People who wear glasses all day complain of weight on the nose, of frames that hide the face, and of screws that work loose. We want rimless eyeglasses for adults that are hardly noticed by the wearer or by anyone looking at them. As little as possible should show besides the lenses.

The frame is sold with plain display lenses. An optician replaces these with prescription lenses, fits the frame to nose and ears by hand, and must be able to renew a worn part without replacing the rest. Heads measure about 145 to 160 mm across at the ears. The glasses are worn outdoors, in sweat and sun, and carried folded in a case.

This is a premium product: cost matters less than lightness and feel, but it is made in series. The maker is an ordinary spectacle factory with wire forming, stamping, milling, acetate cutting, welding, plating, lacquering and assembly. Its suppliers cover moulding, casting, extrusion, turned and headed parts, screws and lenses.

| Need | Target or limit |
|---|---|
| Volume | 40,000 a year |
| Mass with display lenses | 10 g at most |
| Case, inside | 165 × 60 × 40 mm |
| Temple, hinge to end | 130 to 160 mm |
| Lens height, for progressive lenses | 25 mm or more |
| Prescription lenses | up to 5 mm thick at the rim; front radius about 130 mm |
| Opticians' drill, if lenses are drilled | 1.4 mm, leaving holes of 1.40 to 1.45 mm |
| Grip at the ear, temple spread 10 mm past open | 0.1 to 0.5 N |
| Putting on: 0.3 N outward at each temple end | no lasting set |
| Part-folded temple | stays where it is left |
| Climate; drop | −20 to 55 °C; 1.6 m to a hard floor |
| Metal | free of nickel |
| Standard | ISO 12870, with 500 endurance cycles |

**Design reasoning**

Two numbers steer the work: 10 g for everything, and 0.3 N at each temple end. A display lens of about 1,250 mm² in 2 mm polycarbonate weighs 1,250 × 2 × 1.2 mg, or 3 g. The pair takes 6 g, so everything else has to fit in 4 g. That means thin wire, with the lenses themselves as the structure.

The 0.3 N sounds harmless, but the temple's end lies about 140 mm from the outer edge of the lens. It arrives there as 42 N mm, on whatever small thing joins metal to plastic.

**Holding a lens that has no rim**

The usual joint is a screw and nut through the lens. For a 5 mm lens the screw must span the lens, a 1 mm bar and a nut, so about 7 mm, and it has to be cut down for a 2 mm one. It also puts metal against the wall of a hole in polycarbonate, and it is exactly what wearers complain of. Glue would never let the optician change a lens.

I press instead. A nylon twin bushing goes into two holes from behind, and two barbed pins on the wire go into it from the front. The lens is caught between the bar and the bushing's strap. A single pin would have to resist twist by friction alone: the temple's end hangs about 42 mm below the pins' axis, so 0.3 N twists the joint by 13 N mm. Two pins 3.2 mm apart turn that into a couple of about 4 N.

The holes take the opticians' 1.4 mm drill. A tube tight all round would load the lens everywhere, so the tubes are 1.38 mm and only four narrow ribs, 1.5 mm across, are tight in the hole. The pins measure 0.78 mm over their barbs in a 0.68 mm bore. Spreading a temple pulls the outer pin: 42 N mm over the 4 mm to the bar's inner end is about 10 N. Five barbs offer just under π/4 × (0.78² − 0.68²) × 5 = 0.57 mm² of ledge beyond the bore, so the nylon bears about 18 MPa. At the widest bore, 0.715 mm, that becomes about 27 MPa, and whether warm, damp nylon keeps its hold is to be tested.

The tubes are moulded 6 mm long and trimmed flush with the front of the lens, which covers lenses up to 5.5 mm thick. The pins reach 3.3 mm behind the lens front whatever the thickness. In the 2 mm display lens they end level with the back of the 1.3 mm strap; in a thinner lens their ends would show.

The lens is 52 × 28 mm, which keeps every hole centre a little over 2 mm inside the rim.

**A hinge without a screw**

A barrel hinge needs milled leaves, a joint to each wire and a screw. I curl the end piece itself into a hook and let it spring onto a plastic pivot. The eye is 2.0 mm inside and the pivot 2.06 mm, so it is meant to rub at every angle and hold the temple by friction. The hook wraps 210°, which leaves a mouth of 1.8 mm, 0.26 mm narrower than the pivot.

To let the optician remove a temple, the pivot has two flats, 1.94 mm across. They line up with the mouth when the temple is folded by 30°, and there it can be pressed out. The hook must then be threaded back past the post. The force to press it out, higher while the nylon is dry, is still to be tested; a knock at that angle must not reach it.

A post closes the nose of the hinge body and meets the end piece when the temple is open. Pushing the temple further out loads the post with 0.3 × 126 / 4.1 = 9 N and drives the pivot into the closed side of the hook, so spreading cannot unhook it. In folding, the first temple turns 84.5° until its sleeve rests on the far lens, and the second turns 80° and lies over it.

**Spring, nose and ear**

The end piece and temple wire are 1 mm. At the outer mount, 42 N mm over a section modulus of 0.098 mm³ gives about 430 MPa. Annealed titanium grade 2 yields well below that. The usual spring stainless steel would grip harder, but it contains nickel, and I will not rely on 15 µm of lacquer to keep it off the skin. So these pieces, the bridge and the pins are beta titanium, Ti-15V-3Cr-3Sn-3Al, with a yield of 750 MPa or more. The parts list enters all metal under titanium grade 2; the stock line on the sprung pieces is the one the buyer must follow.

The bridge carries the same moment between the lenses. At 1.3 mm it is 1.3⁴ = 2.9 times as stiff as the 1 mm wire and sees about 200 MPa. The two pad arms are true grade 2, 0.8 mm thick, because the optician bends them and they must stay bent. Each ends in a flat, pierced paddle that slides into a clear elastomer nose pad.

The hinge body is polyamide moulded over the flattened front of the temple wire. Behind, a nylon sleeve covers the wire where it touches the head, and a soft tip closes its end.

**Making and assembling 40,000**

That volume pays for wire-forming programs and small moulds. Each wire piece keeps one stock diameter and is made of straights and arcs. Pins are cold headed and their barbs ground with a formed wheel. Bushing, hinge body, pad and tip are moulded. The hinge slot is open at both sides and the mould parts through pivot and post, so no slides are needed. The sleeve is cut from extruded tube. Wire, tube and lens blanks are bought; blanks are hard coated, edged and drilled.

Heat comes first. Four pins and two pad arms are welded to the bridge and two pins to each end piece, under argon, then the metal is tumbled and lacquered with the barbs kept clear. Hinge bodies are moulded on the temple wires, and sleeves and tips follow. Each lacquered hook is closed to a gauge, greased, threaded round the post and snapped onto its pivot while still loose, so that no lens feels it. Bushings go into the lenses and are trimmed. Then, one side at a time, the lens is pressed onto the bridge, the finished temple side into the lens, and the pad onto its arm.

**Check against the brief**

- Mass: met, 8.5 g.
- Case: met; folded, the frame takes about 150 × 50 × 30 mm.
- Temple length: met, 144 mm from pivot to end along the wire.
- Lens height: met, 28 mm.
- Prescription lenses: to be tested. The tubes reach through 5.5 mm and the bars suit a 130 mm front radius, but the back of a thick-rimmed lens slopes under the flat strap, which may not bed on it; the strap then needs a sloped face.
- Drill: met. At the loosest, ribs of 1.465 mm still exceed a 1.45 mm hole by 0.015 mm.
- Grip: missed at the low end. I estimate 0.07 to 0.11 N at the ear for 10 mm of spread. Wire of 1.1 mm would be 46% stiffer, but 0.07 × 1.46 is barely 0.10 N, and the bridge, which also gives, would not stiffen with it. So before release the temple wires and end pieces must be made thicker than 1.1 mm, by how much is to be worked out, and the hinge and sleeve resized to take them; that costs some of the look, part of the 1.5 g in hand and a harder squeeze in the hook. The model still has the 1 mm wire, and the hinge and sleeve sized for it. On a 152 mm head the spread is about 16 mm and the estimate for the 1 mm wire 0.11 to 0.18 N.
- Putting on: to be tested. The bare wire has room, at 430 MPa against 750 MPa, but that peak falls beside the pins' welds, whose heat may weaken the wire. In the hook, at the tightest fit with lacquer, the squeeze on the pivot alone may bring the wire near its yield. Squeeze and spreading together must be worked out there, and the tight end of the fit eased if they pass 750 MPa.
- Part-folded temple: to be tested. Its weight asks for about 0.5 N mm. Friction should be lowest at 30°, where only the corners of the flats grip, at about 1 N mm for the loosest fit. A loose hook that has also worn through its lacquer will need closing with pliers, so the loose end of the fit must be tightened before release.
- Climate, sweat, sun, drop and ISO 12870 endurance: to be tested.
- Nickel: met; neither titanium contains any.
- Lens change and renewal: not shown. The barbs are one-way, so a way to cut off the bushing without harming pins or lens must be worked out. A worn hinge body takes its wire with it; either that joint must come apart, or the buyer must be asked whether a whole temple will do.
- Volume: suits the chosen processes. Cost: not costed.

The price of having no screws is a hinge that lives on hundredths of a millimetre, so pivot, flats and hook all need gauging.

design.py (build123d, millimetres) builds the pieces and their assembly, and ends with product, the parts list, where each made piece names the folder of its shop programs. Its other words: bodies: what moves as one, the first standing still; joins: how the copies of a body hold; joints: a tree, each at 0 in the pose drawn; flexible: thin and springy; stops: copies that meet at the end of a range; order: each copy with the way it comes from, and how far; show: about six seconds of the product at work; yearly: how many are made in a year; spec: the ratings, loads, sizes and flows of such a product; tolerances: datums, sizes and fits that matter, by piece.

FILE: design.py
"""Rimless eyeglasses with pressed-pin lens mounts and screwless hinges.

Left and right are the wearer's: left is +x. A piece that serves both sides is symmetric about its
own XY plane and is turned over for the right side.
"""
from math import asin, degrees

from build123d import *


# Lens: x outward, y toward the eye, z up
LENS_W, LENS_GAP = 52, 19
LENS_CORNERS = [(25.5, 10), (-26, 10), (-20, -10.5), (25.5, -8.5)]
LENS_CORNER_R = [3, 6, 12, 7]
LENS_SIDE_R = [85, 30, 60, 85]  # top, nose side, bottom, temple side
LENS_T, FRONT_R = 2, 130  # plano display lens on a base 4 curve
LENS_WRAP = 4
BEVEL = 0.2  # safety bevel on both edges of the rim
LENS_Z, LENS_LEAN = 13.6, 12

# Lens mounts: two barbed pins spread a twin bushing in a pair of holes
INNER_MOUNT, OUTER_MOUNT = (-22.2, 5.8), (22.2, 4.3)
HOLE_D, PIN_PITCH = 1.4, 3.2  # the opticians' standard hole for 1.4 mm twin bushings
HOLE_MOUTH_D = 1.6  # chamfer on both faces
TUBE_D, TUBE_BORE = 1.38, 0.68  # tube and pin together just fill the hole, which spares the lens
CRUSH_D, CRUSH_W, CRUSH_RIBS = 1.5, 0.12, 4  # only these ribs are tight in the hole
TUBE_L, TUBE_LEAD = 6, 0.5  # as moulded, for lenses to 5.5 thick; the tubes are trimmed flush
STRAP_L, STRAP_W, STRAP_T, STRAP_R = 6, 2, 1.3, 0.55
STRAP_SAG = 0.03  # the flat strap bridges the hollow back of the lens
PIN_D, PIN_L, LEAD_IN = 0.7, 3.5, 0.1
RIB_D, RIB_ROOT_D = 0.78, 0.6  # one-way barbs; the nylon that they displace has room at their roots
RIB_LAND, RIB_L, RIB_PITCH, RIBS = 0.05, 0.25, 0.5, 5
FOOT_D, FOOT_RIM, FOOT_H = 1.3, 0.15, 0.26
SADDLE_R, SADDLE_DEPTH = 0.55, 0.16  # the foot straddles its bar, so the weld's seam is shut all round
SET_DOWN = 0.02  # a welded end melts this far into its wire
BAR_END = 2.8  # from the middle of a mount to the end of its bar

# Bridge
BRIDGE_D = 1.3
BRIDGE_SEAT, BRIDGE_PEAK = 4.5, 7.5
BRIDGE_R = [20, 30, 20]

# Wire ends, in wire diameters: rounded, or hammered flat with a run-out
END_ROUND = 0.4
FLAT_T, FLAT_W, FLAT_RUN = 0.4, 1.96, 1.2

# End piece. A row of a bend table is (straight, turn about the wire, bend angle, bend radius)
END_D, STEM_L, EYE_R = 1, 7.2, 1.5
BAR = [(7.5, 0, 38, 3)]
STEM = [(STEM_L, 180, 37, EYE_R)]
HOOK = [(0, 180, 210, EYE_R), (0, 180, 30, EYE_R), (0.8, 0, 0, 0)]  # eye with a 1.8 mouth and a lead-in
END_BENDS = BAR + STEM + HOOK
HINGE_TILT = 3  # to the outer mount, for the front's pantoscopic angle

# Hinge body: x back from the pivot, y toward the head. A row is (x, y of its middle, width, height)
BODY_ROWS = [(-5.3, 1.5, 2.3, 2.6), (0, 0, 3.4, 3.2), (6, -1.5, 2.9, 3.2),
             (13, -2.7, 2.2, 2.8), (22, -3.2, 2, 2.3), (29, -2.7, 2, 2.1)]
BODY_ROUND = 0.4  # corner radius, as a share of the width
NOSE_R, HEEL_R = 0.8, 0.25
SLOT_BACK, SLOT_H = 3.6, 1.12  # the lacquered hook runs clear of the cheeks
PIVOT_D = 2.06  # the hook springs onto the waist of this spool, so the temple stays put
PIVOT_FLATS, RELEASE = 1.94, 30  # at this angle the flats snap through the hook's mouth, yet still grip its eye
POST_D, POST_AT = 1.8, (-4.6, 0.85)  # it closes the nose, and is slim enough to thread the hook round it
STAY_D, STAYS_AT = 0.8, [7, 13, 21]  # holes of the mould's pins, which hold the wire from both sides
OPEN = 76  # between the open temple and the end piece's bar
FOLD, SECOND_FOLD = 84.5, 80  # one temple folds onto the far lens, the other onto the first

# Temple wire, ear sleeve and tip
WIRE_D = 1
ANCHOR_AT, ANCHOR_TOE, ANCHOR_L = (5, -1.4), -10, 4  # flat end that keys the wire in the hinge body
BOW = [(5.5, 0, 17, 60), (0, 0, 8, 265)]  # the temple's reach from front to back
EAR_TURN = -84
EAR = [(17, EAR_TURN, 35, 28), (0, 0, 12, 120), (7.3, 0, 0, 0)]
SLEEVE_D = 1.8
SLEEVE_BORE = 1.2  # the nylon tube slips over the barb, and the ear bend keeps it in place
TIP_L, TIP_W, TIP_ROOT_W, TIP_BELLY = 12, 3.2, 2.4, 8.5
TIP_T, TIP_BORE, TIP_DEPTH = 2.5, 0.9, 5
BARB_D, BARB_L, BARB_LEAD = 1.15, 0.8, 0.3  # a head on the wire's end bites into the tip's plain bore
TEMPLE_BENDS = BOW + EAR + [(TIP_DEPTH, 0, 0, 0)]
SLEEVE_BENDS = [(straight, 0, bend, radius) for straight, _, bend, radius in EAR]

# Pad arm and nose pad. The pad's x runs up its length, and its y toward the nose
ARM_D, ARM_X, PADDLE_L, PADDLE_TURN = 0.8, 7.4, 4.2, 110
ARM_DIP, ARM_REACH = 17, 4.5  # the arm runs back behind the bridge
ARM_BENDS = [(ARM_REACH, -110, 67, 1.5), (5.2, 0, 0, 0)]
PAD_L, PAD_FACE, PAD_BACK = 12, 1.2, 0.4
PAD_W = 6
BOSS_X, BOSS_L, BOSS_W, BOSS_H = 3.2, 5, 3.2, 1
POCKET_X, POCKET_W, SHEATH_FROM, SHEATH_TO = 0.8, 1.6, 2.4, 5
SHEATH = [(SHEATH_FROM, 1.47, 0.26), (4.6, 1.5, 0.3), (SHEATH_TO, 1.7, 0.45), (6, 4, 0.8)]  # (x, width, gap)
CATCH_D, CATCH_AT = 0.8, 0.9  # a hole in the paddle, from its end
PIP_D, PIP_H = 0.7, 0.4  # the paddle rides up the pip's ramp, and its hole catches on the square side


def after(table):
    """The frame at the end of a bend table: x along the wire, y toward its last bend."""
    at = Location()
    for straight, turn, bend, radius in table:
        at = at * Pos(X=straight) * Rot(X=turn) * Pos(Y=radius) * Rot(Z=bend) * Pos(Y=-radius)
    return at


def centre_line(table):
    """A wire's axis, which starts at the origin along x."""
    with BuildLine() as line:
        for row, (straight, _, bend, _) in enumerate(table):
            start = Plane(after(table[:row]))
            knee = start.origin + start.x_dir * straight
            if straight:
                Line(start.origin, knee)
            if bend:
                TangentArc(knee, after(table[:row + 1]).position, tangent=start.x_dir)
    return line.wire()


def mount(x, z):
    """A frame on the front of the lens, with y square into it."""
    turn = Rot(Z=degrees(asin(x / FRONT_R))) * Rot(X=-degrees(asin(z / FRONT_R)))
    return Pos(Y=FRONT_R) * turn * Pos(Y=-FRONT_R)


def both(place):
    """A place on the left side, and its counterpart on the right."""
    left = Plane(place)
    origin, x_dir, z_dir = (Vector(-v.X, v.Y, v.Z) for v in (left.origin, left.x_dir, -left.z_dir))
    return [place, Plane(origin, x_dir, z_dir).location]


def bridge_line():
    """The bridge's axis: a straight seat on each lens, and the arch between them."""
    seat = [(LEFT_LENS * MOUNTS[0] * Pos(x, -BRIDGE_D / 2)).position for x in (BAR_END, -BRIDGE_SEAT)]
    with BuildLine() as line:
        FilletPolyline(*seat, (0, 0, BRIDGE_PEAK), *[(-p.X, p.Y, p.Z) for p in seat[::-1]], radius=BRIDGE_R)
    return line.wire()


# Places, on the left side
PAIR = [Pos(X=-PIN_PITCH / 2), Pos(X=PIN_PITCH / 2)]
MOUNTS = [mount(*INNER_MOUNT), mount(*OUTER_MOUNT)]
FRONT = Pos(Z=LENS_Z) * Rot(X=LENS_LEAN)
LEFT_LENS, RIGHT_LENS = (Pos(X=side * (LENS_GAP + LENS_W) / 2) * Rot(Z=side * LENS_WRAP) for side in (1, -1))
INNER, OUTER = (FRONT * LEFT_LENS * at for at in MOUNTS)
END = OUTER * Pos(-BAR_END, -END_D / 2) * Rot(X=-HINGE_TILT)
HINGE = END * Pos((after(BAR + STEM) * Pos(Y=-EYE_R)).position) * Rot(Z=OPEN)
STOP = HINGE.inverse() * END * after(BAR) * Pos(Y=-END_D / 2)  # along the outside of the stem, in the hinge body
ANCHOR = Pos(ANCHOR_AT) * Rot(Z=ANCHOR_TOE)
SLEEVE = HINGE * ANCHOR * after(BOW) * Rot(X=EAR_TURN)
TIP = HINGE * ANCHOR * after(BOW + EAR)
ARM_ROOT = (FRONT * bridge_line()) @ (0.5 - ARM_X / bridge_line().length)
ARM = Pos(ARM_ROOT) * Rot(Z=90) * Rot(Y=ARM_DIP) * Pos(X=BRIDGE_D / 2 - SET_DOWN)
PADDLE = after(ARM_BENDS) * Rot(X=PADDLE_TURN) * Rot(Y=180)
PAD = ARM * PADDLE * Pos(X=-POCKET_X)


def lens_outline():
    """The left lens's shape: four arcs with rounded corners."""
    with BuildSketch() as outline:
        with BuildLine():
            for a, b, radius in zip(LENS_CORNERS, LENS_CORNERS[1:] + LENS_CORNERS[:1], LENS_SIDE_R):
                RadiusArc(a, b, -radius)
        make_face()
        for corner, radius in zip(LENS_CORNERS, LENS_CORNER_R):
            fillet(outline.vertices().sort_by_distance(corner)[0], radius)
    return outline.sketch


def meniscus(outline):
    """An outline cut from the curved lens stock."""
    with BuildPart() as stock:
        with BuildSketch(Plane.XZ):
            add(outline)
        extrude(amount=LENS_W / 4, both=True)
        with Locations((0, FRONT_R, 0)):
            Sphere(FRONT_R, mode=Mode.INTERSECT)
            Sphere(FRONT_R - LENS_T, mode=Mode.SUBTRACT)
    return stock.part


def flattened_wire(table, d, length, end=Location()):
    """Bent wire, hammered flat over a length from one end; that end's x points into the wire."""
    across = Plane(end * Plane.YZ.location)
    with BuildPart() as wire:
        with BuildSketch(Plane.YZ):
            Circle(d / 2)
        sweep(path=centre_line(table))
        with Locations(end):
            Box(2 * (length + FLAT_RUN * d), 2 * d, 2 * d, mode=Mode.SUBTRACT)
        with BuildSketch(across.offset(length)) as flat:
            Rectangle(FLAT_T * d, FLAT_W * d)
        with BuildSketch(across.offset(length + FLAT_RUN * d)):
            Circle(d / 2)
        loft()
        extrude(flat.sketch, amount=-length)
    return wire.part


def dome(length, width, height):
    """Half an ellipsoid that stands on the XZ plane, toward +y."""
    with BuildPart() as half:
        Sphere(1, arc_size1=0, rotation=(-90, 0, 90), align=None)
        scale(by=(length / 2, height, width / 2), about=(0, 0, 0))
    return half.part


def untrimmed_bushing():
    """The twin bushing as it is moulded, with long tubes whose plain ends lead it into the holes."""
    with BuildSketch() as ribs:
        with PolarLocations(CRUSH_D / 2, CRUSH_RIBS):
            Rectangle(TUBE_BORE / 2, CRUSH_W)
        Circle(CRUSH_D / 2, mode=Mode.INTERSECT)
    with BuildPart() as bushing:
        with BuildSketch(Plane.XZ):
            SlotOverall(STRAP_L, STRAP_W)
        extrude(amount=-STRAP_T)
        fillet(bushing.edges().group_by(Axis.Y)[-1], STRAP_R)
        with BuildSketch(Plane.XZ), Locations(PAIR):
            Circle(TUBE_D / 2)
        extrude(amount=TUBE_L)
        with BuildSketch(Plane.XZ), Locations(PAIR):
            add(ribs.sketch)
        extrude(amount=TUBE_L - TUBE_LEAD)
        with Locations([hole * Rot(X=90) for hole in PAIR]):
            Hole(TUBE_BORE / 2)
    return bushing.part


def sheath():
    """The way of the paddle through the pad's boss."""
    with BuildPart() as way:
        for x, width, gap in SHEATH:
            with BuildSketch(Plane.YZ.offset(x)):
                Rectangle(gap, width)
        loft(ruled=True)
    return way.part


def make_left_lens():
    faces = [Rot(X=90), Pos(Y=LENS_T) * Rot(X=-90)]
    with BuildPart() as lens:
        add(meniscus(lens_outline()))
        chamfer(lens.faces().filter_by(GeomType.SPHERE).edges(), BEVEL)
        with Locations([at * hole * face for at in MOUNTS for hole in PAIR for face in faces]):
            CounterSinkHole(HOLE_D / 2, HOLE_MOUTH_D / 2, LENS_T, counter_sink_angle=90)
    return lens.part


def make_right_lens():
    with BuildPart() as lens:
        mirror(make_left_lens(), Plane.YZ)
    return lens.part


def make_twin_bushing():
    with BuildPart() as bushing:
        add(untrimmed_bushing())
        split(bisect_by=Plane.ZX.offset(-LENS_T))
    return bushing.part


def make_ribbed_pin():
    neck = PIN_L - RIBS * RIB_PITCH
    with BuildPart() as pin:
        with BuildSketch():
            Polygon((0, 0), (FOOT_D / 2, 0), (FOOT_D / 2, FOOT_RIM), (PIN_D / 2, FOOT_H), align=None)
            Rectangle(PIN_D / 2, neck, align=Align.MIN)
            Rectangle(RIB_ROOT_D / 2, PIN_L, align=Align.MIN)
            with Locations((0, neck)), GridLocations(0, RIB_PITCH, 1, RIBS, align=Align.MIN):
                Polygon((0, 0), (RIB_D / 2, 0), (RIB_D / 2, RIB_LAND), (RIB_ROOT_D / 2, RIB_L), align=None)
        revolve(axis=Axis.Y)
        chamfer(pin.faces().sort_by(Axis.Y)[-1].edges(), LEAD_IN)
        with Locations(Pos(Y=SADDLE_DEPTH - SADDLE_R) * Rot(Y=90)):
            Hole(SADDLE_R)
    return pin.part


def make_bridge():
    path = bridge_line()
    with BuildPart() as bridge:
        with BuildSketch(Plane(path @ 0, z_dir=path % 0)):
            Circle(BRIDGE_D / 2)
        sweep(path=path)
        fillet(bridge.faces().filter_by(GeomType.PLANE).edges(), END_ROUND * BRIDGE_D)
    return bridge.part


def make_end_piece():
    with BuildPart() as end:
        with BuildSketch(Plane.YZ):
            Circle(END_D / 2)
        sweep(path=centre_line(END_BENDS))
        fillet(end.faces().filter_by(GeomType.PLANE).edges(), END_ROUND * END_D)
    return end.part


def make_left_pad_arm():
    with BuildPart() as arm:
        add(flattened_wire(ARM_BENDS, ARM_D, PADDLE_L, PADDLE))
        with Locations(PADDLE * Pos(X=CATCH_AT) * Rot(X=90)):
            Hole(CATCH_D / 2, ARM_D)
    return arm.part


def make_right_pad_arm():
    with BuildPart() as arm:
        mirror(make_left_pad_arm(), Plane.XY)
    return arm.part


def make_nose_pad():
    floor = Plane.XZ.offset(-FLAT_T * ARM_D / 2)
    with BuildPart() as pip:
        Cylinder(PIP_D / 2, PIP_H, align=None)
        split(bisect_by=Plane((0, 0, 0.6 * PIP_H), z_dir=(-PIP_H, 0, -PIP_D)))
    with BuildPart() as pad:
        with Locations((BOSS_X, 0)):
            add(dome(BOSS_L, BOSS_W, BOSS_H), rotation=(180, 0, 0))
        split(bisect_by=Plane.YZ.offset(SHEATH_TO), keep=Keep.BOTTOM)
        add(dome(PAD_L, PAD_W, PAD_FACE))
        add(dome(PAD_L, PAD_W, PAD_BACK), rotation=(180, 0, 0))
        add(sheath(), mode=Mode.SUBTRACT)
        with BuildSketch(floor), Locations((POCKET_X, 0)):  # the paddle's end shows in a window below the sheath
            Rectangle(SHEATH_FROM - POCKET_X, POCKET_W, align=(Align.MIN, Align.CENTER))
        extrude(amount=2 * BOSS_H, mode=Mode.SUBTRACT)
        with Locations(floor.location * Pos(X=POCKET_X + CATCH_AT)):
            add(pip.part)
    return pad.part


def make_left_temple_wire():
    with BuildPart() as wire:
        add(flattened_wire(TEMPLE_BENDS, WIRE_D, ANCHOR_L))
        with BuildSketch(Plane(after(TEMPLE_BENDS) * Plane.YZ.location)):
            Circle(BARB_D / 2)
        extrude(amount=-BARB_L)
        chamfer(wire.faces().filter_by(GeomType.PLANE).sort_by(Axis.X)[-1].edges(), BARB_LEAD)
    return wire.part


def make_right_temple_wire():
    with BuildPart() as wire:
        mirror(make_left_temple_wire(), Plane.XY)
    return wire.part


def make_hinge_body():
    with BuildSketch() as pivot:
        Circle(PIVOT_D / 2)
        Rectangle(PIVOT_FLATS, PIVOT_D, mode=Mode.INTERSECT)
    with BuildSketch() as post:  # the open temple stops with its flat on the stem
        with Locations(POST_AT):
            Circle(POST_D / 2)
        with Locations(STOP):
            Rectangle(STEM_L, POST_D, align=Align.MIN, mode=Mode.SUBTRACT)
    with BuildPart() as slot:  # it leaves two cheeks, joined by pivot and post, which are waisted to suit the wire
        with BuildSketch(Plane.XY.offset(-SLOT_H / 2)):
            with Locations((SLOT_BACK, 0)):
                Rectangle(3 * SLOT_BACK, 3 * SLOT_BACK, align=(Align.MAX, Align.CENTER))
            add([pivot.sketch, post.sketch], mode=Mode.SUBTRACT)
        extrude(amount=SLOT_H)
        fillet(slot.faces().filter_by(Axis.Z).edges(), END_D / 2)
    with BuildPart() as body:
        for x, y, width, height in BODY_ROWS:
            with BuildSketch(Plane.YZ.offset(x)), Locations((y, 0)):
                RectangleRounded(width, height, BODY_ROUND * width)
        loft()
        fillet(body.faces().sort_by(Axis.X)[0].edges(), NOSE_R)
        fillet(body.faces().sort_by(Axis.X)[-1].edges(), HEEL_R)
        add(slot.part, mode=Mode.SUBTRACT)
        with Locations(Plane.XZ), Locations([(x, 0) for x in STAYS_AT]):
            Hole(STAY_D / 2)
        with Locations(ANCHOR):  # it is moulded over the wire
            add(make_left_temple_wire(), mode=Mode.SUBTRACT)
    return body.part


def make_ear_sleeve():
    with BuildPart() as sleeve:
        with BuildSketch(Plane.YZ):
            Circle(SLEEVE_D / 2)
            Circle(SLEEVE_BORE / 2, mode=Mode.SUBTRACT)
        sweep(path=centre_line(SLEEVE_BENDS))
    return sleeve.part


def make_tip():
    with BuildPart() as tip:
        with BuildSketch():
            with BuildLine():
                EllipticalCenterArc((TIP_BELLY, 0), TIP_L - TIP_BELLY, TIP_W / 2)
                TangentArc((TIP_BELLY, TIP_W / 2), (0, TIP_ROOT_W / 2), tangent=(-1, 0))
                Polyline((0, TIP_ROOT_W / 2), (0, 0), (TIP_L, 0))
            make_face()
        revolve(axis=Axis.X)
        scale(by=(1, TIP_T / TIP_W, 1), about=(0, 0, 0))  # flattened to a paddle
        with BuildSketch(Plane.YZ):
            Circle(TIP_BORE / 2)
        extrude(amount=TIP_DEPTH, both=True, mode=Mode.SUBTRACT)
    return tip.part


if __name__ == "__main__":
    twin_bushing, ribbed_pin, nose_pad = make_twin_bushing(), make_ribbed_pin(), make_nose_pad()
    end_piece, hinge_body, ear_sleeve, tip = make_end_piece(), make_hinge_body(), make_ear_sleeve(), make_tip()
    mounts = both(INNER) + both(OUTER)
    assembly = Compound(children=[
        FRONT * make_bridge(),  # Bridge-1
        FRONT * LEFT_LENS * make_left_lens(),  # Left lens-1
        FRONT * RIGHT_LENS * make_right_lens(),  # Right lens-1
        *[at * Pos(Y=LENS_T + STRAP_SAG) * twin_bushing for at in mounts],  # Twin bushing
        *[at * hole * Pos(Y=-SADDLE_DEPTH - SET_DOWN) * ribbed_pin for at in mounts for hole in PAIR],  # Ribbed pin
        ARM * make_left_pad_arm(),  # Left pad arm-1
        both(ARM)[1] * make_right_pad_arm(),  # Right pad arm-1
        *[at * nose_pad for at in both(PAD)],  # Nose pad
        *[at * end_piece for at in both(END)],  # End piece
        *[at * hinge_body for at in both(HINGE)],  # Hinge body
        HINGE * ANCHOR * make_left_temple_wire(),  # Left temple wire-1
        both(HINGE * ANCHOR)[1] * make_right_temple_wire(),  # Right temple wire-1
        *[at * ear_sleeve for at in both(SLEEVE)],  # Ear sleeve
        *[at * tip for at in both(TIP)],  # Tip
    ])

# How each side is joined, hinged and put together
bodies, joins, joints, stops = {"front": ["Bridge-1"]}, [], [], []
welding, temples, mounting = [{"put": ["Bridge-1"]}], [], []
for k, (side, other) in enumerate([("Left", "Right"), ("Right", "Left")]):
    lens, arm, wire = (f"{side} {name}-1" for name in ("lens", "pad arm", "temple wire"))
    end, body, sleeve, cap, pad = (f"{name}-{k + 1}" for name in ("End piece", "Hinge body", "Ear sleeve", "Tip", "Nose pad"))
    inner_bush, outer_bush = f"Twin bushing-{k + 1}", f"Twin bushing-{k + 3}"
    inner_pins, outer_pins = ([f"Ribbed pin-{first + 2 * k + n}" for n in (0, 1)] for first in (1, 5))
    temple, fold = f"{side.lower()} temple", f"{side.lower()} fold"
    inner, outer, hinge, released, on_arm, on_pad, on_tip = (
        Plane(both(at)[k]) for at in (INNER, OUTER, HINGE, HINGE * Rot(Z=RELEASE), ARM, PAD, TIP))

    bodies[temple] = [body, wire, sleeve, cap]
    for bar, pins, bush in (("Bridge-1", inner_pins, inner_bush), (end, outer_pins, outer_bush)):
        # the pins are resistance welded under argon, in a jig that sets their pitch and holds them square
        joins += [[pin, bar, "weld"] for pin in pins]
        # the barbs bite into the nylon, and the lens is caught between bar and strap
        joins += [[pin, bush, "press"] for pin in pins] + [[bush, lens, "press"]]
    # the bead between the pad arm's flat end and the round bridge is not drawn
    joins += [[arm, "Bridge-1", "weld"], [pad, arm, "snap"], [body, wire, "overmould"], [cap, wire, "press"]]
    # the lacquered hook is closed to a gauge, and greased
    joints += [{"name": fold, "type": "hinge", "on": "front", "moves": temple, "at": hinge.origin,
                "axis": hinge.z_dir, "range": [0, FOLD], "holds_by": [end, body], "lifted": True}]
    # only the temple that is folded first reaches the far lens; the second stops on the first
    stops += [{"joint": fold, "at": 0, "between": [body, end]},
              {"joint": fold, "at": FOLD, "between": [sleeve, f"{other} lens-1"]}]
    welding += [
        {"put": inner_pins, "from": inner.y_dir, "travel": 10},
        {"put": [arm], "from": on_arm.x_dir, "travel": 15},
        {"group": f"{side} hook", "steps": [{"put": [end]}, {"put": outer_pins, "from": outer.y_dir, "travel": 15}]}]
    temples += [
        # the hinge body is moulded in place, and the warmed sleeve follows the wire's bends as it goes on
        {"group": temple, "steps": [{"put": [wire]},
                                    {"put": [body], "from": -hinge.x_dir, "travel": 30},
                                    {"put": [sleeve], "from": on_tip.x_dir, "travel": 80},
                                    {"put": [cap], "from": on_tip.x_dir, "travel": 10}]},
        # the loose hook is first threaded round the stop post upside down and turned over; only its snap is listed
        {"group": f"{side} side", "steps": [{"put": [f"@{side} hook"]},
                                            {"put": [f"@{temple}"], "from": released.y_dir, "travel": 4,
                                             "turn": {"at": hinge.origin, "axis": hinge.z_dir, "angle": RELEASE}}]}]
    mounting += [
        # the tubes are trimmed flush with the front of the lens before the pins go in
        {"group": f"{side} bushed lens", "steps": [{"put": [lens]},
                                                   {"put": [inner_bush], "from": inner.y_dir, "travel": 10},
                                                   {"put": [outer_bush], "from": outer.y_dir, "travel": 10}]},
        {"put": [f"@{side} bushed lens"], "from": inner.y_dir, "travel": 20},
        {"put": [f"@{side} side"], "from": -outer.y_dir, "travel": 8},
        {"put": [pad], "from": -on_pad.x_dir, "travel": 6}]

SPRING_WIRE = "beta titanium Ti-15V-3Cr-3Sn-3Al wire, solution treated, yield 750 MPa or more"
METAL = {"material": "titanium grade 2", "finish": "#46282a paint"}
SPRING_METAL = {**METAL, "stock": SPRING_WIRE}
TUBE_TOL, HINGE_TOL = 0.035, 0.04  # half the tolerance band of the moulded faces that grip

product = {
    "name": "Rimless eyeglasses",
    "yearly": 40000,
    "pieces": {
        # both faces of the lenses are hard coated
        "Left lens": {"folder": "left_lens", "material": "PC", "finish": "clear"},
        "Right lens": {"folder": "right_lens", "material": "PC", "finish": "clear"},
        "Bridge": {"folder": "bridge", **SPRING_METAL},
        "End piece": {"folder": "end_piece", **SPRING_METAL},
        "Ribbed pin": {"folder": "ribbed_pin", **SPRING_METAL},
        "Twin bushing": {"folder": "twin_bushing", "material": "PA6", "finish": "#f1e0d4 plastic"},  # translucent
        "Left pad arm": {"folder": "left_pad_arm", **METAL},
        "Right pad arm": {"folder": "right_pad_arm", **METAL},
        "Nose pad": {"folder": "nose_pad", "material": "TPU", "finish": "clear"},
        "Hinge body": {"folder": "hinge_body", "material": "PA6", "finish": "#4d4042 plastic"},
        "Left temple wire": {"folder": "left_temple_wire", **SPRING_METAL},
        "Right temple wire": {"folder": "right_temple_wire", **SPRING_METAL},
        "Ear sleeve": {"folder": "ear_sleeve", "material": "PA6", "flexible": True,
                       "finish": "#57433a plastic"},  # translucent
        "Tip": {"folder": "tip", "material": "TPU", "finish": "#776b62 plastic"},
    },
    "bodies": bodies,
    "joins": joins,
    "joints": joints,
    "stops": stops,
    "order": welding + temples + mounting,
    "show": [{"move": {"left fold": FOLD}, "seconds": 1.5}, {"move": {"right fold": SECOND_FOLD}, "seconds": 1.5},
             {"move": {"right fold": 0}, "seconds": 1.5}, {"move": {"left fold": 0}, "seconds": 1.5}],
    "tolerances": {
        "Twin bushing": {"features": [{"at": (hole * Pos(Y=-LENS_T / 2)).position, "d": d, "size": band} for hole in PAIR
                                      for d, band in ((TUBE_D, [-2 * TUBE_TOL, 0]), (TUBE_BORE, [-TUBE_TOL, TUBE_TOL]),
                                                      (CRUSH_D, [-TUBE_TOL, TUBE_TOL]))]},
        "Hinge body": {"features": [{"at": [-PIVOT_D, 0, z], "place": HINGE_TOL} for z in (-SLOT_H / 2, SLOT_H / 2)]
                       + [{"at": at, "size": [-HINGE_TOL, HINGE_TOL]} for at in ([0, -PIVOT_D / 2, 0], [PIVOT_FLATS / 2, 0, 0])]}},
    "spec": {"size": [146, 144, 31], "grams": 8.5, "use": "held, outdoor", "celsius": [-20, 55], "drop_mm": 1600,
             # the temples spread to put them on, which is about twice their grip on a head
             "loads": [{"joint": joint["name"], "newtons": 0.3} for joint in joints]},
}
